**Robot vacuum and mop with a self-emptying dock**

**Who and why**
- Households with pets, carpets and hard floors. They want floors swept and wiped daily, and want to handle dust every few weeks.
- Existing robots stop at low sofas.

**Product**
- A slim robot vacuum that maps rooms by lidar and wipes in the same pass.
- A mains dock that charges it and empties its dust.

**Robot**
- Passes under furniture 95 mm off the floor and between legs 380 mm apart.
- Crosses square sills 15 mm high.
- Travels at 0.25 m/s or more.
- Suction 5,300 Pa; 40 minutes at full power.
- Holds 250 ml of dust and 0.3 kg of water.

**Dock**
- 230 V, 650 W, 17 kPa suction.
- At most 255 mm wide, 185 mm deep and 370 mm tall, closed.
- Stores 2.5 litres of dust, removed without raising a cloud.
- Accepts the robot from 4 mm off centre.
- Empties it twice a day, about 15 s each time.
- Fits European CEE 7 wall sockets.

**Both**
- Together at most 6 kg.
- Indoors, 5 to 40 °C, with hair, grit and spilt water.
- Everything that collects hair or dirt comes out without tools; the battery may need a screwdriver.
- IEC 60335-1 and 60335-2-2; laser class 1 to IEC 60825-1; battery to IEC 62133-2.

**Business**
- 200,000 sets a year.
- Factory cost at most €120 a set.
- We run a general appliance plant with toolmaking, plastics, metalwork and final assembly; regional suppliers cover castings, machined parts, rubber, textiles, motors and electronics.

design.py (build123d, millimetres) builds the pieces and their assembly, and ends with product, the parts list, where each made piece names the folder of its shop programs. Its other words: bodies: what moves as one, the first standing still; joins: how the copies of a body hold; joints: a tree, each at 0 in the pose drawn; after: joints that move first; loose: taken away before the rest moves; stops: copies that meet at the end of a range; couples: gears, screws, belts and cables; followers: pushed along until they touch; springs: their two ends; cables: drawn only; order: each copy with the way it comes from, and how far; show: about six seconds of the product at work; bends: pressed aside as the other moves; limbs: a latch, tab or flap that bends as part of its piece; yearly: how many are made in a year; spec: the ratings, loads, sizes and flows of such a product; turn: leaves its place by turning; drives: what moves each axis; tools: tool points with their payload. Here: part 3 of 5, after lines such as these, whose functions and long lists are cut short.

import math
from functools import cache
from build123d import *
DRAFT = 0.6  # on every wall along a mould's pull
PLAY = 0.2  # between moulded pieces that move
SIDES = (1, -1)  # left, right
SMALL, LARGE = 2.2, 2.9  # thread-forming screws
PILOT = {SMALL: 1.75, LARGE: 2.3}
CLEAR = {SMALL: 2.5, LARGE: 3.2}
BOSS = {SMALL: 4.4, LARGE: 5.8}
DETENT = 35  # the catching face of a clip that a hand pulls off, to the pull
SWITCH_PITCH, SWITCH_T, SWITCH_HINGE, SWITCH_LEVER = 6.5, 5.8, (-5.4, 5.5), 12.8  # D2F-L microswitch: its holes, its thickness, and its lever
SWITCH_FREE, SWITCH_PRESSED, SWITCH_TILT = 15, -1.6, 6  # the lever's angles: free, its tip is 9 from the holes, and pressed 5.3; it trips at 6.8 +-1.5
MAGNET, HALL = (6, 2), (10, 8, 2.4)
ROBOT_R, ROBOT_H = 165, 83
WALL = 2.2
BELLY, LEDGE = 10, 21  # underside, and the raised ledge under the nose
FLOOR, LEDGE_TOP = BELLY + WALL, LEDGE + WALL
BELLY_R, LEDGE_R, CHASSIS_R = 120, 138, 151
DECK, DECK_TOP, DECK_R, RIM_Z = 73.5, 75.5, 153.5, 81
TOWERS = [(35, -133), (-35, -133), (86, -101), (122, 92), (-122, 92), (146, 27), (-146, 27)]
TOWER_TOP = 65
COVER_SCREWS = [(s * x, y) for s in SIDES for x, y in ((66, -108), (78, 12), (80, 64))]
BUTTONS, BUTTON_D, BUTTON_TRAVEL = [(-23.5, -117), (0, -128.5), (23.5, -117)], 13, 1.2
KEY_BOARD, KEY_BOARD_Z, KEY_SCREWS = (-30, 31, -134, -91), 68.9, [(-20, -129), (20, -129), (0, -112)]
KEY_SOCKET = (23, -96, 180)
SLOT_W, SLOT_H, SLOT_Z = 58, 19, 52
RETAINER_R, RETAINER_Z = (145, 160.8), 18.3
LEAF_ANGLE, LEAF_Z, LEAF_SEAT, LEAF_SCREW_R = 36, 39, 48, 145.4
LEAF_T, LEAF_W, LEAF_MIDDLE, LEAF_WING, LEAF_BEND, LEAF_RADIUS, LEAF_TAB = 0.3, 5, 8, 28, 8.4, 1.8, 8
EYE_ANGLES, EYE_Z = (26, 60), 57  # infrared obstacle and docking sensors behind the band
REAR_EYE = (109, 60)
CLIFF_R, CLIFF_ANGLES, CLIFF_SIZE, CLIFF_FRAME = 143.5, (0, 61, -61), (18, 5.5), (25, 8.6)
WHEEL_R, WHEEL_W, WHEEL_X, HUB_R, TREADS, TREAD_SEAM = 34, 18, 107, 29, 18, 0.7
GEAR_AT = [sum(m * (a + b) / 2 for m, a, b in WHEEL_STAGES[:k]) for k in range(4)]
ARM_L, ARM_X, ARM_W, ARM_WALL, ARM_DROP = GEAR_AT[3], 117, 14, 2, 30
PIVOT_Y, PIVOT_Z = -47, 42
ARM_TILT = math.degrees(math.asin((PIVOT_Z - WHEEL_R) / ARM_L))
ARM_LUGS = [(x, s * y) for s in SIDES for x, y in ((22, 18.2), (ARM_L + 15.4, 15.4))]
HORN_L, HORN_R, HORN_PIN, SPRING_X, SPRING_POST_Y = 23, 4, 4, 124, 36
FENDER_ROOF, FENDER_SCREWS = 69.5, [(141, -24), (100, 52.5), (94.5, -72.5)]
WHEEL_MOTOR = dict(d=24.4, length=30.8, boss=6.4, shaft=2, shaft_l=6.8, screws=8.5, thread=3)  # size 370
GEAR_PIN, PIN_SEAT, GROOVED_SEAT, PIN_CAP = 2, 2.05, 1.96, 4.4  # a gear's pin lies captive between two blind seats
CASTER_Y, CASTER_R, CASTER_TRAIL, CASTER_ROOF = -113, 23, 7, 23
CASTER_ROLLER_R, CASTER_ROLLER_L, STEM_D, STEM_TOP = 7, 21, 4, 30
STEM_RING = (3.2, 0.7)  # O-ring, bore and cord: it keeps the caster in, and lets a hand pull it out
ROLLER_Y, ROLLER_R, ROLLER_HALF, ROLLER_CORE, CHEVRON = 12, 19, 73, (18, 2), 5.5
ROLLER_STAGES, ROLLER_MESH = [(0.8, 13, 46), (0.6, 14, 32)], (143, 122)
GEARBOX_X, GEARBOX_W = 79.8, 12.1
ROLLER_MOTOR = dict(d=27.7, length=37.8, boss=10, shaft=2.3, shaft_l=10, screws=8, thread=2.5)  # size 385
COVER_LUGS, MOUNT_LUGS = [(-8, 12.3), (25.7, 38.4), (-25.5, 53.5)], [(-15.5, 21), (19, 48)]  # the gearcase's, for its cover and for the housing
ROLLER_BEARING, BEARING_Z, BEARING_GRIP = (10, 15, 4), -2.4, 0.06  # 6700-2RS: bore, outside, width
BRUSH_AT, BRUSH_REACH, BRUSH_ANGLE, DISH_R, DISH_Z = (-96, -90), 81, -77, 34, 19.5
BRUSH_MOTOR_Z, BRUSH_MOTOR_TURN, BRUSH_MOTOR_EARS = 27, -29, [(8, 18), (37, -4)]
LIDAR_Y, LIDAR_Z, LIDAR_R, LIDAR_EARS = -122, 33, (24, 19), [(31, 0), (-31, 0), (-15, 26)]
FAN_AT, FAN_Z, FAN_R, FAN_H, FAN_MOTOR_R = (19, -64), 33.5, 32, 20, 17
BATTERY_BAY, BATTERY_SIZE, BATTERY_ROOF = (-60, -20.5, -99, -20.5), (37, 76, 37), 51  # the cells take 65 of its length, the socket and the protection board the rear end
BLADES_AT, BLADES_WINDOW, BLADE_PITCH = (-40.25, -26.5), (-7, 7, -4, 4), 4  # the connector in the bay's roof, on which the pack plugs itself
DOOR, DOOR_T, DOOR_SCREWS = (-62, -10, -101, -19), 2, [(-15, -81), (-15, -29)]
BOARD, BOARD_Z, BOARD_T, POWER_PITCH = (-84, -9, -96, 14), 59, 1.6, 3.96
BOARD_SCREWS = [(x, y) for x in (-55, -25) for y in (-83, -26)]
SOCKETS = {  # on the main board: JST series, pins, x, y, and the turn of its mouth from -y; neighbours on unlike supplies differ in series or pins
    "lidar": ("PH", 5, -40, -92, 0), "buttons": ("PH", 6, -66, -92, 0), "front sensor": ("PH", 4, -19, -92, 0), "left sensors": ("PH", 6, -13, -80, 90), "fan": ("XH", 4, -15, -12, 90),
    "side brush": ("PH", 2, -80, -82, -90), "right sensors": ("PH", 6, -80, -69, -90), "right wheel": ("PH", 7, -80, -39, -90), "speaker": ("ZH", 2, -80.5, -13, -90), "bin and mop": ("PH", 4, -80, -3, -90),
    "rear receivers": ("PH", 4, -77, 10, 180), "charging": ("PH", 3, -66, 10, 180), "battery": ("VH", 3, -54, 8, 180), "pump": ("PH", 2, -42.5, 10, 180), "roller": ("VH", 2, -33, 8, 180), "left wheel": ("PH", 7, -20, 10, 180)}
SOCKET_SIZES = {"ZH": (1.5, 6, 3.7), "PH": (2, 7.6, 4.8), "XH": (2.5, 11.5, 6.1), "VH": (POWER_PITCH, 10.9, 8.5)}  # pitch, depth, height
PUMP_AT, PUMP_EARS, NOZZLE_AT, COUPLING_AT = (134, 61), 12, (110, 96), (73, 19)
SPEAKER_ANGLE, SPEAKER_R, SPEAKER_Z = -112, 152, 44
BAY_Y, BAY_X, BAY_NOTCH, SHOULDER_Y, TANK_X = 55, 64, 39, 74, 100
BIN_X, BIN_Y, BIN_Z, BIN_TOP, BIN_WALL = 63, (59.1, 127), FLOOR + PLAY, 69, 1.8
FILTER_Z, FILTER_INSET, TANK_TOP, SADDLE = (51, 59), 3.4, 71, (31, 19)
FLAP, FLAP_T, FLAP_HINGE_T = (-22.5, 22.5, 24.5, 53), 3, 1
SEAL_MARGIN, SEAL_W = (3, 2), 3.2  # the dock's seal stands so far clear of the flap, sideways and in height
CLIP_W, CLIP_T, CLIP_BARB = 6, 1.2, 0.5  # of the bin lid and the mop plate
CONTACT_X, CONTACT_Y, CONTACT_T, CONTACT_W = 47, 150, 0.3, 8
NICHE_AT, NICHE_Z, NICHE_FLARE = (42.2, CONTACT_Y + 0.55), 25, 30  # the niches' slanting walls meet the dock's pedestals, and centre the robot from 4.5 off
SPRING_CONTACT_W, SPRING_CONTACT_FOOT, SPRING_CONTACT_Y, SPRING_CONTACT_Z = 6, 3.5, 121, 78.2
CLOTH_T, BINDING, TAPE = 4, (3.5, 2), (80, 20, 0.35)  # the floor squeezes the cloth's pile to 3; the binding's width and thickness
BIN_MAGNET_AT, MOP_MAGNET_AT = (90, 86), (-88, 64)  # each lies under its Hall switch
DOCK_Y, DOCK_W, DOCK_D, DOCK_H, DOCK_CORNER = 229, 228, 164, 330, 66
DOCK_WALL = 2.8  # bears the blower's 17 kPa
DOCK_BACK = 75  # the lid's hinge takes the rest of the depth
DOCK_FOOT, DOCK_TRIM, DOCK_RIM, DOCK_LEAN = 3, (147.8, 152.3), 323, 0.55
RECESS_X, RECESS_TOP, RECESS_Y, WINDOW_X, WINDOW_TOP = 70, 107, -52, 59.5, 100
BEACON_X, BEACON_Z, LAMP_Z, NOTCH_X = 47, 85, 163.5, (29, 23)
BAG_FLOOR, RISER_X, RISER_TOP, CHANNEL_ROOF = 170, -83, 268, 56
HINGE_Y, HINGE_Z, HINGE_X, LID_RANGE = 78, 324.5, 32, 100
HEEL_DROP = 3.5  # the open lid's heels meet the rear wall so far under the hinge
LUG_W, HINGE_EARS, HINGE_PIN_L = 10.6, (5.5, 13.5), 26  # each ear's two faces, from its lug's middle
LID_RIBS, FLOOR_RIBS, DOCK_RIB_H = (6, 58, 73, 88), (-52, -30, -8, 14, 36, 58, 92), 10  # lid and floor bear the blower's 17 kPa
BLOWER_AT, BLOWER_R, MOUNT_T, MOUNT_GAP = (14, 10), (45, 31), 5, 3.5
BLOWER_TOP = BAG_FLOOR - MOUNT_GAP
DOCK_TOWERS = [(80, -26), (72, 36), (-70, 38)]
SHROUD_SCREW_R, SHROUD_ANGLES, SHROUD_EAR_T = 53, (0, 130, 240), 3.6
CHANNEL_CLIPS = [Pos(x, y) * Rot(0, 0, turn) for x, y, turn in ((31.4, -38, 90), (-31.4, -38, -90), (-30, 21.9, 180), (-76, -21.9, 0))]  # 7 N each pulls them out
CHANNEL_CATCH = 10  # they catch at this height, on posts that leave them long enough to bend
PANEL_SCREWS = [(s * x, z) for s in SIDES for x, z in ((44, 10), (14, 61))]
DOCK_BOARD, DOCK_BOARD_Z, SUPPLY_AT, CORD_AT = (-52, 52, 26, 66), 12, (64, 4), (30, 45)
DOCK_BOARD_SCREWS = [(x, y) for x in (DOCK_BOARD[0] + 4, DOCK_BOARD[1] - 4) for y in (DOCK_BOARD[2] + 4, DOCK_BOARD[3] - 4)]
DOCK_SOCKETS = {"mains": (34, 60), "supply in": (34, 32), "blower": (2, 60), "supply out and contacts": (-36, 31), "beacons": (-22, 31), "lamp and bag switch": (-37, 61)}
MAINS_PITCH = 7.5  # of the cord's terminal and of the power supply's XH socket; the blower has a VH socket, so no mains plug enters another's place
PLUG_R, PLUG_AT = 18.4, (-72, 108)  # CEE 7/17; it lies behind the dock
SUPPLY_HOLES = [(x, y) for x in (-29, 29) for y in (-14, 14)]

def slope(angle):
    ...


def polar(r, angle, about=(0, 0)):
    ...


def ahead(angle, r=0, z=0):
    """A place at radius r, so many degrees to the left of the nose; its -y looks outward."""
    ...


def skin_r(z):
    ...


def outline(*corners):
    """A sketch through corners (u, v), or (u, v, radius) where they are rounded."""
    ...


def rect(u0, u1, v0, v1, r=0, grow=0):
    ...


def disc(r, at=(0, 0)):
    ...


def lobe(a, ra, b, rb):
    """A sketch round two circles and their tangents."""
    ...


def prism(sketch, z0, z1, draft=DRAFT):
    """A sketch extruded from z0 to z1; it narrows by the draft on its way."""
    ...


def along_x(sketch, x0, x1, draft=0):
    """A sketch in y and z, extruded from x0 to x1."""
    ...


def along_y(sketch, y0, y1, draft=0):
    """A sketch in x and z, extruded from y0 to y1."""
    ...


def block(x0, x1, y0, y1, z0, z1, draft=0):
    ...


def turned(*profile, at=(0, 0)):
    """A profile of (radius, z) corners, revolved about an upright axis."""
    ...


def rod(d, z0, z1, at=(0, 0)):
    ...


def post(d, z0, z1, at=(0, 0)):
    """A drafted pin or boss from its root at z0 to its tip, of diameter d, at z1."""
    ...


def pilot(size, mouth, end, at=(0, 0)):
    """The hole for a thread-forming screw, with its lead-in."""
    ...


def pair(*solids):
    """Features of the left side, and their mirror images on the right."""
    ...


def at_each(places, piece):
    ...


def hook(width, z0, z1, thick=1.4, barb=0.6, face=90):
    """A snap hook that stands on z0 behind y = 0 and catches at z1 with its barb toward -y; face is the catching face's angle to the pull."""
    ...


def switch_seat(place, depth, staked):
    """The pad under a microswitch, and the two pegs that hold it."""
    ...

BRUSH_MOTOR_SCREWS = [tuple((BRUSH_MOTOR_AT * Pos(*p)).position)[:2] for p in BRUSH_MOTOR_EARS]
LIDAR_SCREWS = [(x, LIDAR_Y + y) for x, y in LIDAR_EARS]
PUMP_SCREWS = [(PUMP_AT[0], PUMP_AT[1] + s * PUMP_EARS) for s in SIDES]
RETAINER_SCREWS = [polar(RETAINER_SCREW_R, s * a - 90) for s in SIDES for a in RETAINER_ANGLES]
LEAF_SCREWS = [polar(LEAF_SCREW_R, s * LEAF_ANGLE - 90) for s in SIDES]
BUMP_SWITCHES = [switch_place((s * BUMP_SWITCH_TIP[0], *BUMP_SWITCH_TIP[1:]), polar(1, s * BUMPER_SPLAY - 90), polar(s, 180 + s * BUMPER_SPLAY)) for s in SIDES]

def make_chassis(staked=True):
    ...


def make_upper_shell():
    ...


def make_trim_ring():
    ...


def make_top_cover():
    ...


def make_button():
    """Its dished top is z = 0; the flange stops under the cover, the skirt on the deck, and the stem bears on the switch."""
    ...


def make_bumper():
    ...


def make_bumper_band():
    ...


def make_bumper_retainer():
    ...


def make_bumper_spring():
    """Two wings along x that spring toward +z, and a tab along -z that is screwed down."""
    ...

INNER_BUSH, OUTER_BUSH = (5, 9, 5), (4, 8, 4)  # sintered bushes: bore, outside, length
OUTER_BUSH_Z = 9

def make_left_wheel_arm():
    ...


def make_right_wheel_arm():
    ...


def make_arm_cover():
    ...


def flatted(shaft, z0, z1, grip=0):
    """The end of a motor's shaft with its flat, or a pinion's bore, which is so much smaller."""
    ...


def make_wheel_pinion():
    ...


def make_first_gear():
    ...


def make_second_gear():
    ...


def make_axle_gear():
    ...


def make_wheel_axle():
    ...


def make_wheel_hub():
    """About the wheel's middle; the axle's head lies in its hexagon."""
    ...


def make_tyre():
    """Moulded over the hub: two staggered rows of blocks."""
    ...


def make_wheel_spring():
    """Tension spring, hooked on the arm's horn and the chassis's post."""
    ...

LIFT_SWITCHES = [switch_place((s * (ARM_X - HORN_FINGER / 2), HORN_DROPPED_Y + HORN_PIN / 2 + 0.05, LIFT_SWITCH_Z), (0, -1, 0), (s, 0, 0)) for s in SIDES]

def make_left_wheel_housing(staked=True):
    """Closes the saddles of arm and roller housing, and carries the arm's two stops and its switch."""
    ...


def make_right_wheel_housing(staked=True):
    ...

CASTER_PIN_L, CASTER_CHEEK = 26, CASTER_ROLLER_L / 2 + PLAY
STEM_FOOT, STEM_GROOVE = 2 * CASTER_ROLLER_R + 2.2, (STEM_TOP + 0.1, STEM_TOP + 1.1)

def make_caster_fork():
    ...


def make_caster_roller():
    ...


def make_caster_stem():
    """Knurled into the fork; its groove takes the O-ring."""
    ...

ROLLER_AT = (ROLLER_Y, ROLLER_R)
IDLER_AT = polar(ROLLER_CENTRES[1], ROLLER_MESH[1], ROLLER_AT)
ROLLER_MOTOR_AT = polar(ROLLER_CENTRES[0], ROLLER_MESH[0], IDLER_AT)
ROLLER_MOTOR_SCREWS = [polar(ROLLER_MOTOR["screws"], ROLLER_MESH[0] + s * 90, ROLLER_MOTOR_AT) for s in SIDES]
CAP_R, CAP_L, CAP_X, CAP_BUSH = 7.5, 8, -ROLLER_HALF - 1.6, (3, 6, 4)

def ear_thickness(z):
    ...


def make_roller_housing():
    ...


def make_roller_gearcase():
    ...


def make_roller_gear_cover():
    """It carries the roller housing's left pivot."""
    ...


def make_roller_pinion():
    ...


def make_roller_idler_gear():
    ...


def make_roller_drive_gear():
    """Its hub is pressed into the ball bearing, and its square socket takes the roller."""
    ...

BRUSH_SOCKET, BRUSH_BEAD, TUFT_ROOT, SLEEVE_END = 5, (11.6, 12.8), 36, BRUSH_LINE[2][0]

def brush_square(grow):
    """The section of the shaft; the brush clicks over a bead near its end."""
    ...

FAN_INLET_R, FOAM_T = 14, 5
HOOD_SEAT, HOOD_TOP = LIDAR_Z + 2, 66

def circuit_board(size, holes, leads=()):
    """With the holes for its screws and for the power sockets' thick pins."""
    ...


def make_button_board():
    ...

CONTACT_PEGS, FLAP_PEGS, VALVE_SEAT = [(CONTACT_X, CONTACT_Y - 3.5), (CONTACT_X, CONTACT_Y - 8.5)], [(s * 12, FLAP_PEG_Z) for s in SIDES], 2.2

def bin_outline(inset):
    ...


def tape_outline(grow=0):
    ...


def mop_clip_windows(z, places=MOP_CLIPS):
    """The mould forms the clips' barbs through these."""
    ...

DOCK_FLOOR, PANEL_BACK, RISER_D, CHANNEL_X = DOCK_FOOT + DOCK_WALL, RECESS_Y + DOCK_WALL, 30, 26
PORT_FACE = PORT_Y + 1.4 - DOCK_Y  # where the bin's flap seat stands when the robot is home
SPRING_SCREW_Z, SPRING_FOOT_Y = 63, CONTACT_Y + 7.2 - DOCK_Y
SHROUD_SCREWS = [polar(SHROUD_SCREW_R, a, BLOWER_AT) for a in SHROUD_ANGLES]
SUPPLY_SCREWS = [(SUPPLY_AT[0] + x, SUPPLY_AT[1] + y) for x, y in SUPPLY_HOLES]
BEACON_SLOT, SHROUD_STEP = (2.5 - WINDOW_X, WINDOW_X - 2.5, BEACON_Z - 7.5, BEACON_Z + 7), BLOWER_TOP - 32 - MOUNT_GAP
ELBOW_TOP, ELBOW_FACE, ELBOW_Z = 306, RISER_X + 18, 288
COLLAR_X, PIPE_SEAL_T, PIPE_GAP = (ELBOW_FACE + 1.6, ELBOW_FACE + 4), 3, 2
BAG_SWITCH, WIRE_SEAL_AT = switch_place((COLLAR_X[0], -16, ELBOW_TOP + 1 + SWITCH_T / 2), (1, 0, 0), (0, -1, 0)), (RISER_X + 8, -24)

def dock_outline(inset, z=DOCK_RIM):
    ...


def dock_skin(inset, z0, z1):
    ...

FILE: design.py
def dock_recess(grow):
    """The scoop into which the robot backs; it opens toward the front at 45 degrees, and downward by the draft."""
    half, top, spread = RECESS_X + 0.4 * grow, RECESS_TOP + 0.4 * grow, 150 * slope(DRAFT)
    scoop = along_y(outline((-half - spread, top - 150), (half + spread, top - 150), (half, top, 15), (-half, top, 15)), RECESS_Y + grow, RECESS_Y - 36, -45)
    return scoop.rotate(Axis((0, RECESS_Y, 0), (1, 0, 0)), DRAFT)


def window_outline(grow, foot):
    half, top, spread = WINDOW_X + grow, WINDOW_TOP + grow, (WINDOW_TOP - foot) * slope(DRAFT)
    return outline((-half - spread, foot), (half + spread, foot), (half, top, 8 + grow), (-half, top, 8 + grow))


def channel_outline(grow, front=PANEL_BACK):
    x, end, r = CHANNEL_X + grow, RISER_X - 17 - grow, 16.5 + grow
    return outline((x, front), (x, r, 30 + grow), (end, r, r - 0.1), (end, -r, r - 0.1), (-x, -r, 14 - grow), (-x, front))


def dock_underside(grow):
    """What the mould's lower half forms: scoop, dust channel, riser and screw towers."""
    towers = [post(15 + 1.6 * grow, 0, BAG_FLOOR - 8 - DOCK_WALL + grow, p) for p in DOCK_TOWERS]
    return dock_recess(grow).fuse(prism(channel_outline(grow, RECESS_Y - 3), 0, CHANNEL_ROOF + grow), post(RISER_D - 2.5 + 1.8 * grow, CHANNEL_ROOF - 1, BAG_FLOOR + 1 - grow / DOCK_WALL, (RISER_X, 0)), *towers)


def riser_gap():
    """The room for the seal between riser and bag compartment."""
    return rod(RISER_D + 8, BAG_FLOOR - PIPE_GAP, BAG_FLOOR + 1, (RISER_X, 0))


def dock_vents():
    return [along_y(lobe((x, 72), 1.5, (x, 112), 1.5), DOCK_BACK + 1, DOCK_BACK - 8, DRAFT) for x in range(-40, 41, 8)]


@cache
def make_dock_body():
    top, root = DOCK_TRIM[0], DOCK_FLOOR - 1
    with BuildPart() as body:
        add(dock_skin(0, DOCK_FOOT, top) - dock_recess(0))
        outside = dock_skin(0, DOCK_FOOT, top).shell()
        scoop = dock_recess(0).shell()
        fillet([e for e in body.edges() if e.center().Z > DOCK_FOOT + 5 and max(s.distance_to(e @ 0.5) for s in (outside, scoop)) < 0.01], 5)
        add(dock_skin(DOCK_WALL, DOCK_FLOOR, top + 1) - dock_underside(DOCK_WALL), mode=Mode.SUBTRACT)
        add(dock_underside(DOCK_WALL) & block(-120, 120, -50, 70, top - 1, BAG_FLOOR))  # riser and towers stand above the rim
        add([  # bosses
            *[post(BOSS[LARGE], BAG_FLOOR - 9, BAG_FLOOR, p) for p in DOCK_TOWERS],
            *[post(BOSS[SMALL], root, DOCK_BOARD_Z, p) for p in DOCK_BOARD_SCREWS + SUPPLY_SCREWS],
            *at_each(CHANNEL_CLIPS, block(-5.5, 5.5, -2.4, 4, root, CHANNEL_CATCH, DRAFT)),
            *[block(x - 2.3, x + 2.3, PANEL_BACK - 1, PANEL_BACK + 8.6, z - 6 if z < 20 else z - 4, z + 2.3, DRAFT) for x, z in PANEL_SCREWS]])
        add([dock_underside(0), riser_gap(), along_y(window_outline(0, 0), RECESS_Y - 5, PANEL_BACK)], mode=Mode.SUBTRACT)
        add([
            *[pilot(LARGE, BAG_FLOOR, BAG_FLOOR - 8.5, p) for p in DOCK_TOWERS],
            *[pilot(SMALL, DOCK_BOARD_Z, DOCK_FLOOR, p) for p in DOCK_BOARD_SCREWS + SUPPLY_SCREWS],
            *at_each(CHANNEL_CLIPS, block(-CLIP_W / 2 - 0.5, CLIP_W / 2 + 0.5, 0, 2.6, DOCK_FOOT - 1, CHANNEL_CATCH + 1)),
            *[along_y(disc(PILOT[SMALL] / 2, p), PANEL_BACK - 2, PANEL_BACK + 7.4) for p in PANEL_SCREWS],
            *dock_vents(), along_y(cord_hole(), DOCK_BACK - 8, DOCK_BACK)], mode=Mode.SUBTRACT)  # exhaust and cord
    return body.part


def cord_hole():
    """For a strain relief bushing 11.1 x 10."""
    return disc(5.55, CORD_AT) & rect(CORD_AT[0] - 5, CORD_AT[0] + 5, 0, 99)


def make_channel_cover():
    """Four clips with slanting barbs hold it under the dock; a finger on the tab in front pulls it off."""
    with BuildPart() as cover:
        add([prism(channel_outline(DOCK_WALL), DOCK_FOOT - 1.6, DOCK_FOOT, 0), *at_each(CHANNEL_CLIPS, block(-5.5, 5.5, -3.2, 4, DOCK_FOOT - 1.6, DOCK_FOOT))])
        add(block(-12, 12, RECESS_Y - 12, PANEL_BACK + 1, DOCK_FOOT - 1.6, DOCK_FOOT - PLAY))  # the tab passes under the port panel
        add(prism(channel_outline(-0.3, PANEL_BACK + 0.2) - channel_outline(-1.6, PANEL_BACK + 1.5), DOCK_FOOT, DOCK_FOOT + 2.5, 0))
        add(mop_clip_windows(DOCK_FOOT + 1, CHANNEL_CLIPS), mode=Mode.SUBTRACT)
        add(at_each(CHANNEL_CLIPS, Pos(0, 0.05) * hook(CLIP_W, DOCK_FOOT - 1, CHANNEL_CATCH, CLIP_T, CLIP_BARB, DETENT)))
    return cover.part


def nozzle_outline(grow):
    (x0, x1, z0, z1), (aside, up) = FLAP, SEAL_MARGIN
    return rect(x0 - aside, x1 + aside, z0 - up, z1 + up, 2.6, grow)


def pedestal_outline(grow):
    return rect(CONTACT_X - 4.4, CONTACT_X + 4.4, NICHE_Z + 6, SPRING_SCREW_Z + 4.1, 1, grow)


def make_port_panel():
    """Fills the scoop's window: the beacons' slot above, the contacts' pedestals and the dust nozzle below."""
    back, slot, tip, x = PANEL_BACK, BEACON_SLOT, SPRING_FOOT_Y - 5, NICHE_AT[0]
    with BuildPart() as panel:
        add([along_y(window_outline(-PLAY, DOCK_FOOT), RECESS_Y, back), along_y(rect(*slot, 3, 1.6), back - 1, back + 14, DRAFT), along_y(nozzle_outline(2.1), back - 1, PORT_FACE + 2, DRAFT)])
        lead_in = prism(outline((x, tip), (x - 5 * slope(NICHE_FLARE), tip + 5), (x - 5, tip)), 0, DECK, 0)
        add(pair(along_y(pedestal_outline(1.8), back - 1, tip, DRAFT) - lead_in))
        add([along_y(rect(*slot, 3), RECESS_Y - 1, back + 12, DRAFT), along_y(nozzle_outline(0.3), back + 1, PORT_FACE, DRAFT), *pair(along_y(pedestal_outline(0), back + 1, SPRING_FOOT_Y - 3, DRAFT))], mode=Mode.SUBTRACT)
        add(pair(along_y(disc(BOSS[SMALL] / 2, (CONTACT_X, SPRING_SCREW_Z)), SPRING_FOOT_Y - 4, SPRING_FOOT_Y), along_y(disc(3.8, (BEACON_X, BEACON_Z)), back + 13, back + 7, DRAFT)))
        add([
            *pair(along_y(disc(PILOT[SMALL] / 2, (CONTACT_X, SPRING_SCREW_Z)), SPRING_FOOT_Y - 6, SPRING_FOOT_Y), along_y(disc(2.55, (BEACON_X, BEACON_Z)), back, back + 15),
                  along_y(rect(CONTACT_X - 3.8, CONTACT_X + 3.8, SPRING_SCREW_Z - 29, SPRING_SCREW_Z - 8), SPRING_FOOT_Y - 6, SPRING_FOOT_Y)),
            *[along_y(disc(CLEAR[SMALL] / 2, p), RECESS_Y - 1, back + 1) for p in PANEL_SCREWS]], mode=Mode.SUBTRACT)
    return panel.part


def make_port_seal():
    with BuildPart() as seal:
        add(prism(nozzle_outline(SEAL_W) - nozzle_outline(0), 0, 3, 0))
    return seal.part

def make_dock_trim():
    low, high = DOCK_TRIM
    with BuildPart() as trim:
        add([prism(dock_outline(0, high), low, high, 0), prism(dock_outline(DOCK_WALL + 0.15, low), low - 2.8, high + 2.8, 0)])  # its two lips locate body and compartment
        add([prism(dock_outline(DOCK_WALL + 1.55, high), (low + high) / 2, z, -2) for z in (low - 3, high + 3)], mode=Mode.SUBTRACT)
    return trim.part


def lamp_outline(grow):
    return lobe((0, LAMP_Z - 3), 1.4 + grow, (0, LAMP_Z + 3), 1.4 + grow)


def finger_notch():
    return along_y(outline((-NOTCH_X[0], DOCK_RIM), (-NOTCH_X[1], DOCK_RIM - 3), (NOTCH_X[1], DOCK_RIM - 3), (NOTCH_X[0], DOCK_RIM)), -90, 1.3 - DOCK_D / 2)


LAMP_Y = (DOCK_RIM - LAMP_Z) * slope(DOCK_LEAN) - DOCK_D / 2


@cache
def make_bag_compartment():
    floor, foot, (x, y) = BAG_FLOOR + 2, DOCK_TRIM[1], BLOWER_AT
    with BuildPart() as box:
        add(dock_skin(0, foot, DOCK_RIM))
        add([dock_skin(DOCK_WALL, floor, DOCK_RIM), prism(dock_outline(DOCK_WALL, foot), foot, BAG_FLOOR)], mode=Mode.SUBTRACT)
        add(finger_notch(), mode=Mode.SUBTRACT)
        ribbed = dock_skin(1, floor, DOCK_RIM) - rod(76.6, floor, DOCK_RIM, BLOWER_AT)
        add([block(u - 0.8, u + 0.8, -90, 90, floor, floor + DOCK_RIB_H, DRAFT) & ribbed for u in FLOOR_RIBS])  # they also keep the bag off the filter
        add([  # riser, filter frame, hinge lugs and the shroud's bosses
            prism(elbow_outline(2 - (RISER_TOP - 6 - floor) * slope(DRAFT)), floor, RISER_TOP),
            block(RISER_X - 1.5, RISER_X + 1.5, -17.3, 17.3, floor, RISER_TOP - 6, DRAFT),  # the elbow stands on this
            prism(disc(39.2, BLOWER_AT) - disc(37.5, BLOWER_AT), floor, floor + 7),
            *pair(along_x(lobe((HINGE_Y, HINGE_Z), 2.4, (DOCK_BACK - 0.6, HINGE_Z - 11), 1.4), HINGE_X - LUG_W / 2, HINGE_X + LUG_W / 2)),
            *[post(BOSS[SMALL], BAG_FLOOR, BAG_FLOOR - 6, p) for p in SHROUD_SCREWS]])
        add([
            prism(elbow_outline(3.3), RISER_TOP, floor), rod(RISER_D - 6.4, BAG_FLOOR, floor, (RISER_X, 0)),
            *[prism(lobe((x + u, y - v), 2, (x + u, y + v), 2), BAG_FLOOR, floor, 0) for u in range(-24, 25, 6) for v in [math.sqrt(28**2 - u * u)]],  # grille over the blower
            *[rod(CLEAR[LARGE], BAG_FLOOR, floor, p) for p in DOCK_TOWERS],
            *[pilot(SMALL, BAG_FLOOR - 6, BAG_FLOOR + 0.5, p) for p in SHROUD_SCREWS],
            rod(4, BAG_FLOOR, floor, WIRE_SEAL_AT),  # the bag switch's leads
            *pair(along_x(disc((GEAR_PIN + PLAY) / 2, (HINGE_Y, HINGE_Z)), HINGE_X - LUG_W, HINGE_X + LUG_W)),
            along_y(lamp_outline(0), -90, -70)], mode=Mode.SUBTRACT)
    return box.part


def make_light_guide():
    seat = LAMP_Y + DOCK_WALL + 0.28
    with BuildPart() as guide:
        add([along_y(lamp_outline(-0.1), seat, LAMP_Y, DRAFT), along_y(lamp_outline(1.6), seat, seat + 1.2), along_y(disc(2.7, (0, LAMP_Z)), seat + 0.7, LAMP_Y + 8.6, DRAFT)])
        add(along_y(disc(1.55, (0, LAMP_Z)), LAMP_Y + DOCK_WALL + 1.2, LAMP_Y + 9), mode=Mode.SUBTRACT)
    return guide.part


GASKET_INSET = (0.6, 3.6)
HEEL = polar(math.hypot(HINGE_Y - DOCK_BACK, HEEL_DROP), 180 + math.degrees(math.atan2(HEEL_DROP, HINGE_Y - DOCK_BACK)) + LID_RANGE, (HINGE_Y, HINGE_Z))


def make_dock_lid():
    foot, under = DOCK_RIM + 1, DOCK_H - 2.4
    with BuildPart() as lid:
        add(prism(dock_outline(0), foot, DOCK_H))
        fillet(lid.edges().group_by(Axis.Z)[-1], 1)
        add(prism(dock_outline(WALL), foot, under), mode=Mode.SUBTRACT)
        from_ears = [HINGE_X + s * x for s in SIDES for x in (HINGE_EARS[0] + 1, HINGE_EARS[1] - 1)]
        ribbed = prism(dock_outline(1), foot, under, 0) + prism(dock_outline(GASKET_INSET[1] + 0.4), foot, under - DOCK_RIB_H)
        add(pair(*[block(x - 0.8, x + 0.8, -90, 90, under, under - DOCK_RIB_H, DRAFT) & ribbed for x in (*LID_RIBS, *from_ears)]))
        ear = outline((DOCK_BACK - 1, foot), (HINGE_Y - 2.6, foot), (HINGE_Y - 1.5, HINGE_Z - 2.6), HEEL, (HINGE_Y + 2.7, under + 0.9, 3), (DOCK_BACK - 1, under + 1.4))
        add(pair(*[along_x(ear, HINGE_X + s * HINGE_EARS[0], HINGE_X + s * HINGE_EARS[1]) for s in SIDES]))
        add(pair(along_x(disc(GROOVED_SEAT / 2, (HINGE_Y, HINGE_Z)), HINGE_X - HINGE_PIN_L, HINGE_X + HINGE_PIN_L)), mode=Mode.SUBTRACT)
    return lid.part


def make_lid_gasket():
    """The blower's suction draws the lid down on it."""
    with BuildPart() as gasket:
        add(prism(dock_outline(GASKET_INSET[0]) - dock_outline(GASKET_INSET[1]), 0, 1.5, 0))
    return gasket.part


def elbow_outline(inset):
    r = RISER_D / 2 + 1.4 - inset
    return outline((ELBOW_FACE - inset, -r), (ELBOW_FACE - inset, r), (RISER_X - r, r, r - 0.01), (RISER_X - r, -r, r - 0.01))


def make_bag_elbow(staked=True):
    """Caps the riser and turns the dirt into the bag, whose collar slides down its two rails."""
    foot, face, lip = RISER_TOP - 6, ELBOW_FACE, COLLAR_X[1] + 0.1
    with BuildPart() as elbow:
        add([prism(elbow_outline(0), foot, ELBOW_TOP), block(face - 2.4, face, -24, 24, foot, ELBOW_TOP, DRAFT)])
        add(block(face - 1, lip + 2.6, -24, 24, foot, foot + 2))  # the collar stands on this
        rail = prism(outline((face - 1, 21.5), (lip, 21.5), (lip, 18.5), (lip + 2.2, 18.5), (lip + 2.2, 24), (face - 1, 24)), foot, ELBOW_TOP - 10)
        add([rail, rail.mirror(Plane.XZ)])
        add(prism(elbow_outline(1.95), foot, ELBOW_TOP - 2), mode=Mode.SUBTRACT)
        add(switch_seat(BAG_SWITCH, 2, staked))
        add(along_x(disc(12, (0, ELBOW_Z)), face - 4, face + 1), mode=Mode.SUBTRACT)
    return elbow.part


def make_pipe_seal():
    """On the riser's top, and between elbow and bag."""
    with BuildPart() as seal:
        add(rod(RISER_D + 2.6, 0, PIPE_SEAL_T) - rod(24, 0, PIPE_SEAL_T))
    return seal.part


def make_blower_shroud():
    """Holds the blower between its two foam rings, under the compartment's floor."""
    (big, small), step, top = BLOWER_R, SHROUD_STEP, BAG_FLOOR - 6
    with BuildPart() as shroud:
        add(turned((big + 1, top), (big + 2.8, top), (big + 2.4, step - 2, 2), (small + 4.2, step - 2, 1), (small + 3.6, 80), (small + 1.8, 80), (small + 2.4, step, 2), (big + 0.6, step)))
        add([Rot(0, 0, a) * prism(outline((big + 1.6, -6), (SHROUD_SCREW_R + 3.6, -3.2, 3), (SHROUD_SCREW_R + 3.6, 3.2, 3), (big + 1.6, 6)), top, top - SHROUD_EAR_T) for a in SHROUD_ANGLES])
        add([rod(CLEAR[SMALL], 0, top, polar(SHROUD_SCREW_R, a)) for a in SHROUD_ANGLES], mode=Mode.SUBTRACT)
    return shroud.part


def make_blower_ring():
    with BuildPart() as ring:
        add(rod(2 * BLOWER_R[0], 0, MOUNT_T) - rod(2 * BLOWER_R[1] + 4, 0, MOUNT_T))
    return ring.part


def make_motor_filter():
    with BuildPart() as pad:
        add(rod(76.6, 0, 6))
    return pad.part


def make_dock_board():
    leads = [(DOCK_SOCKETS[name][0] + s * half, DOCK_SOCKETS[name][1] + 0.55) for name, half in (("mains", MAINS_PITCH / 2), ("blower", POWER_PITCH)) for s in SIDES]
    return circuit_board(DOCK_BOARD, DOCK_BOARD_SCREWS, leads)




@cache
def screw(d, length, wafer=False):
    """Pan or wafer head screw, with its cross recess."""
    head, high = (4.2, 0.9) if wafer else {SMALL: (4.2, 1.8), LARGE: (5.5, 2.4), 2.5: (5, 2.1), 3: (5.6, 2.4)}[d]
    tip = (0.2, 0.8 * d) if d in PILOT else (0.38 * d, 0.12 * d)
    with BuildPart() as part:
        add(turned((0, -length), (tip[0], -length), (d / 2, tip[1] - length), (d / 2, 0), (head / 2, 0), (head / 2, 0.6 * high), (0.33 * head, high), (0, high)))
        add([Rot(0, 0, a) * block(-0.27 * head, 0.27 * head, -0.3, 0.3, high / 2, high) for a in (0, 90)], mode=Mode.SUBTRACT)
    return part.part


def dowel(d, length):
    with BuildPart() as pin:
        add(rod(d, 0, length))
        chamfer(pin.edges().filter_by(GeomType.CIRCLE), 0.2)
    return pin.part


def bush(bore, outside, length):
    with BuildPart() as part:
        add(rod(outside, 0, length) - rod(bore + 0.02, 0, length))
        chamfer(part.edges().filter_by(GeomType.CIRCLE), 0.2)
    return part.part


def bearing_ring(bore, outside, width):
    with BuildPart() as part:
        add(rod(outside, 0, width) - rod(bore, 0, width))
        chamfer(part.edges().filter_by(GeomType.CIRCLE), 0.1)
    return part.part


def motor_can(d, length, boss, shaft, shaft_l, screws, thread, encoder=False):
    """Its face is z = 0 and its screws lie along y."""
    with BuildPart() as can:
        add(turned((0, -length - 2), (boss / 2, -length - 2), (boss / 2, -length), (d / 2 - 0.5, -length), (d / 2 - 0.5, 4 - length), (d / 2, 4 - length), (d / 2, 0, 0.9), (boss / 2, 0), (boss / 2, 1.8), (0, 1.8)))
        add([block(s * 0.33 * d - 0.2, s * 0.33 * d + 0.2, -1.4, 1.4, -length, -length - 4) for s in SIDES])  # terminals
        if encoder:
            add([rod(d - 1, -length - 1.2, -length - 2.4), block(-5, 5, 7.5, 10.5, -length - 2.4, -length - 6.5)])  # Hall sensors' board and its socket
        add([rod(shaft + 0.04, -length - 3, 2), *[rod(thread, -5, 0, (0, s * screws)) for s in SIDES]], mode=Mode.SUBTRACT)
    return can.part


def motor_shaft(length, shaft, shaft_l, encoder=False, **_):
    with BuildPart() as rotor:
        add([rod(shaft, -length - 2.6, 2.2), flatted(shaft, 2.2, shaft_l)])  # its end is knurled too
        if encoder:
            add(rod(13, -length - 2.6, -length - 5))  # magnet disc
    return rotor.part


def make_brush_gearmotor():
    """The output shaft is the z axis; the ears lie on z = 0."""
    with BuildPart() as unit:
        add([prism(lobe((0, 0), 12, (20, 0), 13), 0, 10, 0), rod(24.4, 10, 27, (20, 0)), rod(7, 27, 28.5, (20, 0)), rod(12.6, DISH_Z - 0.5 - BRUSH_MOTOR_Z, 0)])
        add([prism(lobe(p, 3.4, (p[0] * 0.7, 0), 6), 0, 2, 0) for p in BRUSH_MOTOR_EARS])
        add([rod(6.1, -10, 6), *[rod(CLEAR[SMALL], 0, 2, p) for p in BRUSH_MOTOR_EARS]], mode=Mode.SUBTRACT)
    return unit.part


def make_brush_shaft():
    with BuildPart() as shaft:
        add([rod(6, 18, BRUSH_MOTOR_Z + 5.9), prism(brush_square(0), 18, 11), prism(brush_square(0.2), *BRUSH_BEAD, 0)])
    return shaft.part


def make_lidar_base():
    with BuildPart() as base:
        add([turned((0, 0), (LIDAR_R[0], 0), (LIDAR_R[0], 9.5, 2), (0, 9.5)), *[prism(lobe(p, 3.4, (0, 0), 8), 0, 2, 0) for p in LIDAR_EARS]])
        add([rod(10.1, 3, 10), *[rod(CLEAR[SMALL], 0, 2, p) for p in LIDAR_EARS]], mode=Mode.SUBTRACT)
    return base.part


def make_lidar_head():
    with BuildPart() as head:
        add(turned((0, 3.1), (5, 3.1), (5, 10), (LIDAR_R[1] - 3, 10), (LIDAR_R[1] - 3, 13), (LIDAR_R[1], 14, 2), (LIDAR_R[1], 29, 1.5), (0, 29)))
        add([along_y(disc(r, (x, SLOT_Z + 1 - LIDAR_Z)), 12, 25) for x, r in ((-7, 2.5), (5, 4))], mode=Mode.SUBTRACT)  # laser and lens
    return head.part


FAN_NOZZLE = (40, -22)


def make_fan_housing():
    """The volute stands on z = 0 with its inlet on top, and the motor hangs below."""
    x, y = FAN_NOZZLE
    with BuildPart() as fan:
        add([turned((0, -18), (FAN_MOTOR_R, -18, 1.5), (FAN_MOTOR_R, 0), (FAN_R, 0, 3), (FAN_R, FAN_H, 3), (0, FAN_H)), block(0, x, y - 10, y + 10, 0, FAN_H)])
        add([rod(2 * FAN_R - 3, 1.5, FAN_H - 1.5), rod(2 * FAN_INLET_R, 2, FAN_H), block(0, x, y - 8.5, y + 8.5, 1.5, FAN_H - 1.5), rod(3.1, -14, 2)], mode=Mode.SUBTRACT)
    return fan.part


def impeller(r, z0, z1, shaft, foot):
    with BuildPart() as rotor:
        add([rod(shaft, foot, z0), turned((0, z0), (r, z0), (r, z0 + 1), (5, z0 + 1), (2, z1 - 3), (0, z1 - 3))])
        add([Rot(0, 0, 40 * k) * prism(outline((0.45 * r, 0), (0.45 * r + 1, 0), (0.8 * r + 0.6, 0.55 * r - 0.6), (0.8 * r, 0.55 * r)), z0 + 1, z1, 0) for k in range(9)])
    return rotor.part


def make_blower_body():
    """The fan case's top is z = 0; the air goes on through the motor below it."""
    big, small = BLOWER_R
    with BuildPart() as blower:
        add(turned((0, -98), (9, -98), (9, -92), (small, -92, 3), (small, -32), (big, -32), (big, 0, 2), (0, 0)))
        add([rod(2 * big - 3, -24, -1), rod(36, -2, 0), rod(8.1, -90, -20), *[rod(11, -99, -20, polar(22, 60 * k)) for k in range(6)]], mode=Mode.SUBTRACT)
    return blower.part


def blades(half, foot):
    return [block(k * BLADE_PITCH - 0.4, k * BLADE_PITCH + 0.4, -half, half, foot, -1) for k in (-1, 0, 1)]


def make_battery_connector():
    """Its flange lies under z = 0, and its barbs over the bay's roof."""
    half = BLADES_WINDOW[1] - 0.1
    with BuildPart() as connector:
        add([prism(rect(*BLADES_WINDOW, 0, -0.1), 0, 6.4, 0), prism(rect(*BLADES_WINDOW, 0, 1), -1.4, 0, 0), *blades(2.5, -8)])
        add(along_y(outline((-half - 0.45, WALL), (half + 0.45, WALL), (half - 0.1, 6), (0.1 - half, 6)), -2, 2))
    return connector.part


def make_battery():
    w, length, h = BATTERY_SIZE
    with BuildPart() as pack:
        add(along_y(rect(-w / 2, w / 2, 0, h, 9), -length / 2, length / 2))
        add([BATTERY.inverse() * BLADES * slot for slot in blades(3.5, -9)], mode=Mode.SUBTRACT)
    return pack.part


def make_pump():
    with BuildPart() as pump:
        add([prism(lobe((0, -PUMP_EARS), 3.2, (0, PUMP_EARS), 3.2), 0, 2, 0), rod(16, 0, 16), rod(15.4, 16, 38), *[along_x(disc(1.6, (0, z)), -13, -7) for z in (5, 12)]])
        add([rod(CLEAR[SMALL], 0, 2, (0, s * PUMP_EARS)) for s in SIDES], mode=Mode.SUBTRACT)
    return pump.part


def make_speaker():
    with BuildPart() as speaker:
        add(turned((0, -5), (6.75, -5), (6.75, -3.1), (11, -3.1), (11.7, -1.1), (14, -1.1), (14, 0), (12, 0), (11.2, -0.6), (4.8, -1.8), (0, -0.9)))
    return speaker.part


def make_switch_case():
    """The origin lies between its holes; the lever is at +y and the terminals at -y."""
    with BuildPart() as case:
        add([prism(rect(-6.4, 6.4, -1.5, 5), 0, SWITCH_T, 0), *[block(x - 0.25, x + 0.25, -5, -1.5, 2.3, 3.5) for x in (-5.08, 0, 5.08)]])
        add([*[rod(2, 0, SWITCH_T, (s * SWITCH_PITCH / 2, 0)) for s in SIDES], rod(1.3, 1.2, 4.6, SWITCH_HINGE)], mode=Mode.SUBTRACT)
    return case.part


def make_switch_lever():
    with BuildPart() as lever:
        add([rod(1.2, 1.3, 4.5), block(0, SWITCH_LEVER, -0.15, 0.15, 1.3, 4.5)])
    return lever.part


def make_key_switch():
    with BuildPart() as key:
        add([block(-3, 3, -3, 3, 0, 3.5), *[block(-4.5, 4.5, s * 2.25 - 0.35, s * 2.25 + 0.35, 0, 0.3) for s in SIDES]])
        add(rod(3.7, 1.1, 4), mode=Mode.SUBTRACT)
    return key.part


def make_key_plunger():
    with BuildPart() as plunger:
        add(rod(3.5, 2.7, 5))
    return plunger.part


def make_drop_sensor():
    """Its window is z = 0; its flange lies on the ledge, and a barb at each end catches under it."""
    w, d = CLIFF_SIZE[0] / 2 - 0.1, CLIFF_SIZE[1] / 2 - 0.1
    with BuildPart() as sensor:
        add([block(-w, w, -d, d, 0, WALL), block(-w - 0.9, w + 0.9, -d - 0.6, d + 0.6, WALL, 6), *pair(along_y(outline((w - 0.8, 0), (w - 0.8, -0.9), (w - 0.1, -0.9), (w + 0.45, 0)), -1.5, 1.5))])
        add([rod(3.4, 0, 0.6, (s * 4.5, 0)) for s in SIDES], mode=Mode.SUBTRACT)
    return sensor.part


def make_infrared_sensor():
    """Slides down a notch in the chassis's front wall; the deck keeps it there."""
    high = DECK - EYE_Z
    with BuildPart() as sensor:
        add([block(-4.15, 4.15, -1, 4, 0, high), block(-6, 6, -1.3, 0.2, 0, high), block(-6, 6, 2.5, 7, 0, high), *[along_y(disc(1.5, (s * 2.5, 4.5)), -2.2, -1) for s in SIDES]])
    return sensor.part


def make_dock_receiver():
    with BuildPart() as receiver:
        add(turned((0, 0), (3.45, 0), (3.45, 9, 2), (0, 9)))
    return receiver.part


def make_hall_switch():
    """Its lead leaves toward -y."""
    w, d, h = HALL
    with BuildPart() as sensor:
        add(prism(rect(-w / 2, w / 2, -d / 2, d / 2, 1), 0, h, 0))
    return sensor.part


def socket(pins, pitch, deep, high, upright=False):
    """A keyed socket with its plug in it; the lead leaves toward -y, or upward."""
    half = (pins - 1) * pitch / 2 + 1.95
    with BuildPart() as part:
        add(block(-half, half, -deep / 2, deep / 2, 0, high))
        add(block(0.6 - half, half - 0.6, 0.6 - deep / 2, deep / 2 - 0.6, high, high + 2) if upright else block(0.6 - half, half - 0.6, -deep / 2 - 1.5, -deep / 2, 0.5, high - 0.5))
        add(block(-0.8, 0.8, -deep / 2, 0.5 - deep / 2, high - 2, high), mode=Mode.SUBTRACT)
    return part.part


def make_mains_terminal():
    """The cord's two ends are pushed in from above."""
    with BuildPart() as terminal:
        add(block(-MAINS_PITCH, MAINS_PITCH, -5, 5, 0, 12.9))
        add([block(s * MAINS_PITCH / 2 - 1.5, s * MAINS_PITCH / 2 + 1.5, -4, -2.5, 11, 14) for s in SIDES], mode=Mode.SUBTRACT)  # a screwdriver frees them here
    return terminal.part


def make_filter():
    with BuildPart() as element:
        add(prism(bin_outline(FILTER_INSET), *FILTER_Z, 0))
        add([block(x - 1, x + 1, BIN_Y[0] + 7, BIN_Y[1] - 7, FILTER_Z[0] + 1 - k % 2, FILTER_Z[1] - k % 2) for k, x in enumerate(range(-51, 52, 3))], mode=Mode.SUBTRACT)  # pleats
    return element.part


def make_filter_rim():
    """2 mm of foam, which the bin's wall squeezes to 1.4."""
    with BuildPart() as rim:
        add(prism(bin_outline(FILTER_INSET - 2) - bin_outline(FILTER_INSET), FILTER_Z[0] + 1, FILTER_Z[1] - 1, 0))
    return rim.part


def make_tank_valve():
    """Keeps the water in while the tank is out; the pump's suction opens it."""
    with BuildPart() as valve:
        add(turned((0.6, 0), (VALVE_SEAT / 2 - 0.1, 0), (VALVE_SEAT / 2 + 0.1, 1), (VALVE_SEAT / 2 + 0.1, 6), (0.6, 6)))
    return valve.part


def make_breather():
    with BuildPart() as patch:
        add(rod(8, 0, 0.3))
    return patch.part


def make_stem_ring():
    bore, cord = STEM_RING
    with BuildPart() as ring:
        Torus((bore + cord) / 2, cord / 2)
    return ring.part


def make_wire_seal():
    """Its flange lies on z = 0, and its barb under the compartment's floor."""
    with BuildPart() as seal:
        add(turned((1.2, 1.2), (3.2, 1.2), (3.2, 0), (2.15, 0), (2.15, -2), (2.5, -2), (1.8, -3.5), (1.2, -3.5)))
    return seal.part


def make_tape():
    with BuildPart() as tape:
        add(prism(tape_outline(), 0, TAPE[2], 0))
    return tape.part


def make_dust_bag():
    wall = lambda inset: prism(rect(COLLAR_X[1] + 3.3, 110, -80, 80, 0, -inset) & dock_outline(6 + inset), BAG_FLOOR + 2 + DOCK_RIB_H + inset, DOCK_H - DOCK_RIB_H - 3.4 - inset, 0)
    with BuildPart() as bag:
        add(wall(0) - wall(0.8))
        add(along_x(disc(12, (0, ELBOW_Z)), ELBOW_FACE, COLLAR_X[1] + 6), mode=Mode.SUBTRACT)
    return bag.part


def make_bag_collar():
    (face, back), foot = COLLAR_X, RISER_TOP - 4
    with BuildPart() as collar:
        add([along_x(rect(-21.2, 21.2, foot, DOCK_RIM + 2, 3), face, back), along_x(disc(16, (0, ELBOW_Z)), back, back + 3.3)])
        add([along_x(disc(12, (0, ELBOW_Z)), face, back + 4), along_x(rect(-15, 15, DOCK_RIM - 8, DOCK_RIM - 1, 3), face, back)], mode=Mode.SUBTRACT)  # mouth and handle
        add(along_y(outline((face, foot), (face + 1.8, foot), (face, foot + 7)), -25, 25), mode=Mode.SUBTRACT)  # ramp for the seal and the switch's lever
    return collar.part


def make_power_supply():
    with BuildPart() as supply:
        add([prism(rect(-33, 33, -18, 18, 1), 0, 1.6, 0), block(-8, 12, -10, 10, 1.6, 20), rod(10, 1.6, 18, (-16, 3)), rod(8, 1.6, 14, (19, 4)), *[block(s * 26, s * 32, -6, 6, 1.6, 10) for s in SIDES]])
        add([rod(2.7, 0, 2, p) for p in SUPPLY_HOLES], mode=Mode.SUBTRACT)
    return supply.part


def make_cord_grip():
    with BuildPart() as grip:
        add([Pos(-CORD_AT[0], -CORD_AT[1]) * prism(cord_hole(), -8, 0, 0), rod(13.5, 0, 3)])
        add(turned((0, -DOCK_WALL - 0.2), (5.9, -DOCK_WALL - 0.2), (5.5, -6), (0, -6)) & block(-2, 2, -7, 7, -7, 0))  # barbs
        add(rod(6, -9, 4), mode=Mode.SUBTRACT)
    return grip.part


def make_mains_plug():
    """Its pins point to -z, and the cord leaves at z = 56."""
    with BuildPart() as plug:
        add([turned((0, 0), (PLUG_R, 0, 1), (PLUG_R, 19, 2), (8, 36, 4), (4.5, 56), (0, 56)), *[turned((0, 0), (2.4, 0), (2.4, -19, 1.6), (0, -19), at=(s * 9.5, 0)) for s in SIDES]])
        add([block(-4.5, 4.5, s * 15.2, s * 20, 0, 17.5) for s in SIDES], mode=Mode.SUBTRACT)  # channels for the socket's earth clips
    return plug.part


def led(d):
    with BuildPart() as lamp:
        tip = 1.72 * d
        add([turned((0, 0), (d / 2 + 0.4, 0), (d / 2 + 0.4, 1), (d / 2, 1), (d / 2, tip, d / 2 - 0.1), (0, tip)), block(-1.5, 1.5, -0.25, 0.25, -4, 0)])
    return lamp.part


def make_foot():
    with BuildPart() as foot:
        add(turned((0, 0), (6, 0), (5, -DOCK_FOOT), (0, -DOCK_FOOT)))
    return foot.part


# ---------------------------------------------------------------- Places


def facing(at, z, x=None):
    """A place at a point, with its z axis, and its x axis if that matters."""
    return Plane(at, x_dir=x, z_dir=z).location


UP, DOWN, REAR, NOSE, LEFT, RIGHT = (0, 0, 1), (0, 0, -1), (0, 1, 0), (0, -1, 0), (1, 0, 0), (-1, 0, 0)
ARMS = [facing((s * ARM_X, PIVOT_Y, PIVOT_Z), (s, 0, 0), (0, *polar(1, -ARM_TILT))) for s in SIDES]
WHEELS = [arm * Pos(ARM_L, 0, WHEEL_X - ARM_X) for arm in ARMS]
ROLLER = facing((0, *ROLLER_AT), LEFT, REAR)
IDLE_END = ROLLER * Pos(0, 0, -ROLLER_HALF) * Rot(180, 0, 0)
CAP = ROLLER * Pos(0, 0, CAP_X) * Rot(180, 0, 0)
GEARBOX = facing((GEARBOX_X, 0, 0), LEFT, REAR)
BRUSH = Pos(*BRUSH_AT) * Rot(0, 0, BRUSH_ANGLE)
CASTER_AXLE = (0, CASTER_Y + CASTER_TRAIL, CASTER_ROLLER_R)
FAN, LIDAR, DOCK = Pos(*FAN_AT, FAN_Z), Pos(0, LIDAR_Y, LIDAR_Z), Pos(0, DOCK_Y)
BLOWER = DOCK * Pos(*BLOWER_AT, BLOWER_TOP)
PLUG = DOCK * facing((*PLUG_AT, PLUG_R), LEFT, UP)
CORD_GRIP = DOCK * facing((CORD_AT[0], DOCK_BACK - (DOCK_RIM - CORD_AT[1] - 7) * slope(DOCK_LEAN), CORD_AT[1]), REAR, LEFT)
SUPPLY, LAMP = DOCK * Pos(*SUPPLY_AT, DOCK_BOARD_Z), DOCK * facing((0, LAMP_Y + 9.6, LAMP_Z), NOSE)
BEACONS = [DOCK * facing((s * BEACON_X, PANEL_BACK + 15, BEACON_Z), NOSE) for s in SIDES]
ROLLER_CAN = GEARBOX * Pos(*ROLLER_MOTOR_AT) * Rot(0, 0, ROLLER_MESH[0])
DROP_SENSORS = [ahead(a, CLIFF_R, LEDGE) for a in CLIFF_ANGLES]
EYES = [ahead(s * a, CHASSIS_R, EYE_Z) for s in SIDES for a in EYE_ANGLES]
SPEAKER = ahead(SPEAKER_ANGLE, SPEAKER_R - (FLOOR - 1 - SPEAKER_Z) * slope(DRAFT), SPEAKER_Z) * Rot(90 + DRAFT, 0, 0)
PUMP, COUPLING = Pos(*PUMP_AT, FLOOR + 6), facing((COUPLING_AT[0], SHOULDER_Y - 0.5, COUPLING_AT[1]), NOSE)
BATTERY = Pos(sum(BATTERY_BAY[:2]) / 2, sum(BATTERY_BAY[2:]) / 2, BELLY + DOOR_T)
BLADES = Pos(*BLADES_AT, BATTERY_ROOF)
UPRIGHT = Rot(90, 0, 0)  # stands a flat piece up across y
SWITCHES = [*LIFT_SWITCHES, *BUMP_SWITCHES, DOCK * BAG_SWITCH]
LEVER_ANGLES = [SWITCH_FREE] * 4 + [SWITCH_PRESSED]
HALL_SWITCHES = [Pos(*BIN_MAGNET_AT, DECK_TOP) * Rot(0, 0, 60), Pos(*MOP_MAGNET_AT, FLOOR)]
DOCK_CONTACTS = [DOCK * facing((s * CONTACT_X, SPRING_FOOT_Y, SPRING_SCREW_Z), REAR, DOWN) for s in SIDES]
DECK_CONTACTS = [facing((s * CONTACT_X, SPRING_CONTACT_Y, SPRING_CONTACT_Z), UP, REAR) for s in SIDES]
REAR_EYE_Y = math.sqrt(skin_r(REAR_EYE[1]) ** 2 - REAR_EYE[0] ** 2)
RECEIVERS = [facing((s * REAR_EYE[0], REAR_EYE_Y - 10, REAR_EYE[1]), REAR) for s in SIDES]
SOCKET_PLACES = {name: Pos(x, y, BOARD_Z + BOARD_T) * Rot(0, 0, turn) for name, (_, _, x, y, turn) in SOCKETS.items()}
KEY_SOCKET_PLACE = Pos(*KEY_SOCKET[:2], KEY_BOARD_Z) * Rot(0, 0, KEY_SOCKET[2]) * Rot(0, 180, 0)
DOCK_SOCKET_PLACES = [DOCK * Pos(*p, DOCK_BOARD_Z + BOARD_T) for p in DOCK_SOCKETS.values()]


def sockets_of(series, pins):
    return [SOCKET_PLACES[name] for name, s in SOCKETS.items() if s[:2] == (series, pins)]


def board_sockets(series, pins, *more):
    return at_each([*sockets_of(series, pins), *more], socket(pins, *SOCKET_SIZES[series]))


def from_above(points, z, frame=Location()):
    return [frame * Pos(*p, z) for p in points]


def from_below(points, z, frame=Location()):
    return [frame * Pos(*p, z) * Rot(180, 0, 0) for p in points]

SCREWS = {  # by size, then by what they hold
    "Screw 2.2x5": {
        "deck contacts": [p * Pos(0, 0, CONTACT_T) for p in DECK_CONTACTS],
        "dock contacts": [p * Pos(0, 0, CONTACT_T) for p in DOCK_CONTACTS]},
    "Screw 2.2x6.5": {
        "left arm": from_above(ARM_LUGS, ARM_W, ARMS[0]),
        "right arm": from_above(ARM_LUGS, ARM_W, ARMS[1]),
        "gearbox": [place for p in MOUNT_LUGS for place in from_below([p], -ear_thickness(p[1]), GEARBOX)],
        "brush motor": from_above(BRUSH_MOTOR_SCREWS, BRUSH_MOTOR_Z + 2),
        "pump": from_above(PUMP_SCREWS, FLOOR + 8),
        "bumper springs": from_above(LEAF_SCREWS, LEAF_SEAT + LEAF_T),
        "main board": from_above(BOARD_SCREWS, BOARD_Z + BOARD_T),
        "button board": from_below(KEY_SCREWS, KEY_BOARD_Z),
        "cover": from_below(COVER_SCREWS, DECK),
        "dock boards": from_above(DOCK_BOARD_SCREWS + SUPPLY_SCREWS, DOCK_BOARD_Z + BOARD_T, DOCK)},
    "Wafer screw": {
        "retainer": from_below(RETAINER_SCREWS, RETAINER_Z + 1),
        "door": from_below(DOOR_SCREWS, BELLY + 0.9),
        "gear cover": from_above(COVER_LUGS, GEARBOX_W - 0.9, GEARBOX)},
    "Screw 2.2x9.5": {
        "lidar": from_above(LIDAR_SCREWS, HOOD_SEAT + 1.6),
        "panel": [DOCK * facing((x, RECESS_Y, z), NOSE) for x, z in PANEL_SCREWS],
        "shroud": from_below(SHROUD_SCREWS, BAG_FLOOR - 6 - SHROUD_EAR_T, DOCK)},
    "Screw 2.9x9.5": {
        "wheel housings": from_above([(s * x, y) for s in SIDES for x, y in FENDER_SCREWS], PIVOT_Z + 2),
        "shell": from_below(TOWERS, TOWER_TOP - WALL),
        "compartment": from_above(DOCK_TOWERS, BAG_FLOOR + 2, DOCK)},
    # The motors' screws are set with threadlocker.
    "Screw M3x5": {side + " motor": from_above([(0, s * WHEEL_MOTOR["screws"]) for s in SIDES], ARM_WALL, arm) for side, arm in zip(("left", "right"), ARMS)},
    "Screw M2.5x5": {"roller motor": from_above(ROLLER_MOTOR_SCREWS, 1.8, GEARBOX)}}


def screwed(size, *shape):
    return [place * screw(*shape) for places in SCREWS[size].values() for place in places]


if __name__ == "__main__":
    gear_pin, lever = dowel(GEAR_PIN, ARM_W), make_switch_lever()
    assembly = Compound(children=[
        make_chassis(),  # Chassis-1
        make_upper_shell(),  # Upper shell-1
        make_trim_ring(),  # Trim ring-1
        make_top_cover(),  # Top cover-1
        *at_each(from_above(BUTTONS, ROBOT_H), make_button()),  # Button
        Pos(0, 0, KEY_BOARD_Z) * make_button_board(),  # Button board-1
        *at_each(from_above(BUTTONS, KEY_BOARD_Z + BOARD_T), make_key_switch()),  # Key switch
        *at_each(from_above(BUTTONS, KEY_BOARD_Z + BOARD_T), make_key_plunger()),  # Key plunger
        make_bumper(),  # Bumper-1
        make_bumper_band(),  # Bumper band-1
        make_bumper_retainer(),  # Bumper retainer-1
        *at_each([ahead(s * LEAF_ANGLE, CHASSIS_R, LEAF_Z) * UPRIGHT for s in SIDES], make_bumper_spring()),  # Bumper spring
        *at_each(SWITCHES, make_switch_case()),  # Microswitch
        *[place * Pos(*SWITCH_HINGE) * Rot(0, 0, angle) * lever for place, angle in zip(SWITCHES, LEVER_ANGLES)],  # Switch lever
        ARMS[0] * make_left_wheel_arm(),  # Left wheel arm-1
        ARMS[1] * make_right_wheel_arm(),  # Right wheel arm-1
        *at_each(ARMS, make_arm_cover()),  # Arm cover
        *at_each(ARMS, motor_can(**WHEEL_MOTOR, encoder=True)),  # Wheel motor
        *at_each(ARMS, motor_shaft(**WHEEL_MOTOR, encoder=True)),  # Wheel motor rotor
        *at_each(ARMS, make_wheel_pinion()),  # Wheel pinion
        *at_each([arm * Pos(GEAR_AT[1], 0) for arm in ARMS], make_first_gear()),  # First gear
        *at_each([arm * Pos(GEAR_AT[2], 0) for arm in ARMS], make_second_gear()),  # Second gear
        *at_each([arm * Pos(ARM_L, 0) for arm in ARMS], make_axle_gear()),  # Axle gear
        *at_each([arm * Pos(x, 0) for arm in ARMS for x in GEAR_AT[1:3]], gear_pin),  # Gear pin
        *at_each([arm * Pos(ARM_L, 0, ARM_WALL - INNER_BUSH[2]) for arm in ARMS], bush(*INNER_BUSH)),  # Inner bush
        *at_each([arm * Pos(ARM_L, 0, OUTER_BUSH_Z) for arm in ARMS], bush(*OUTER_BUSH)),  # Outer bush
        *at_each([arm * Pos(ARM_L, 0) for arm in ARMS], make_wheel_axle()),  # Wheel axle
        *at_each(WHEELS, make_wheel_hub()),  # Wheel hub
        *at_each(WHEELS, make_tyre()),  # Tyre
        *at_each([facing((s * SPRING_X, PIVOT_Y + HORN_PIN / 2, PIVOT_Z + HORN_L), REAR) for s in SIDES], make_wheel_spring()),  # Wheel spring
        make_left_wheel_housing(),  # Left wheel housing-1
        make_right_wheel_housing(),  # Right wheel housing-1
        Pos(0, CASTER_Y) * make_caster_fork(),  # Caster fork-1
        Pos(0, CASTER_Y) * make_caster_stem(),  # Caster stem-1
        Pos(0, CASTER_Y, sum(STEM_GROOVE) / 2) * make_stem_ring(),  # Stem ring-1
        facing(CASTER_AXLE, LEFT) * make_caster_roller(),  # Caster roller-1
        facing(CASTER_AXLE, LEFT) * Pos(0, 0, -CASTER_PIN_L / 2) * dowel(GEAR_PIN, CASTER_PIN_L),  # Caster pin-1
        make_roller_housing(),  # Roller housing-1
        GEARBOX * make_roller_gearcase(),  # Roller gearcase-1
        GEARBOX * make_roller_gear_cover(),  # Roller gear cover-1
        ROLLER_CAN * motor_can(**ROLLER_MOTOR),  # Roller motor-1
        GEARBOX * Pos(*ROLLER_MOTOR_AT) * motor_shaft(**ROLLER_MOTOR),  # Roller motor rotor-1
        GEARBOX * Pos(*ROLLER_MOTOR_AT) * make_roller_pinion(),  # Roller pinion-1
        GEARBOX * Pos(*IDLER_AT) * make_roller_idler_gear(),  # Roller idler gear-1
        GEARBOX * Pos(*IDLER_AT) * dowel(GEAR_PIN, 12),  # Idler pin-1
        GEARBOX * Pos(*ROLLER_AT, BEARING_Z) * bearing_ring(ROLLER_BEARING[0] + 1.7, *ROLLER_BEARING[1:]),  # Bearing outer ring-1
        GEARBOX * Pos(*ROLLER_AT, BEARING_Z) * bearing_ring(ROLLER_BEARING[0], ROLLER_BEARING[0] + 1.6, ROLLER_BEARING[2]),  # Bearing inner ring-1
        GEARBOX * Pos(*ROLLER_AT) * make_roller_drive_gear(),  # Roller drive gear-1
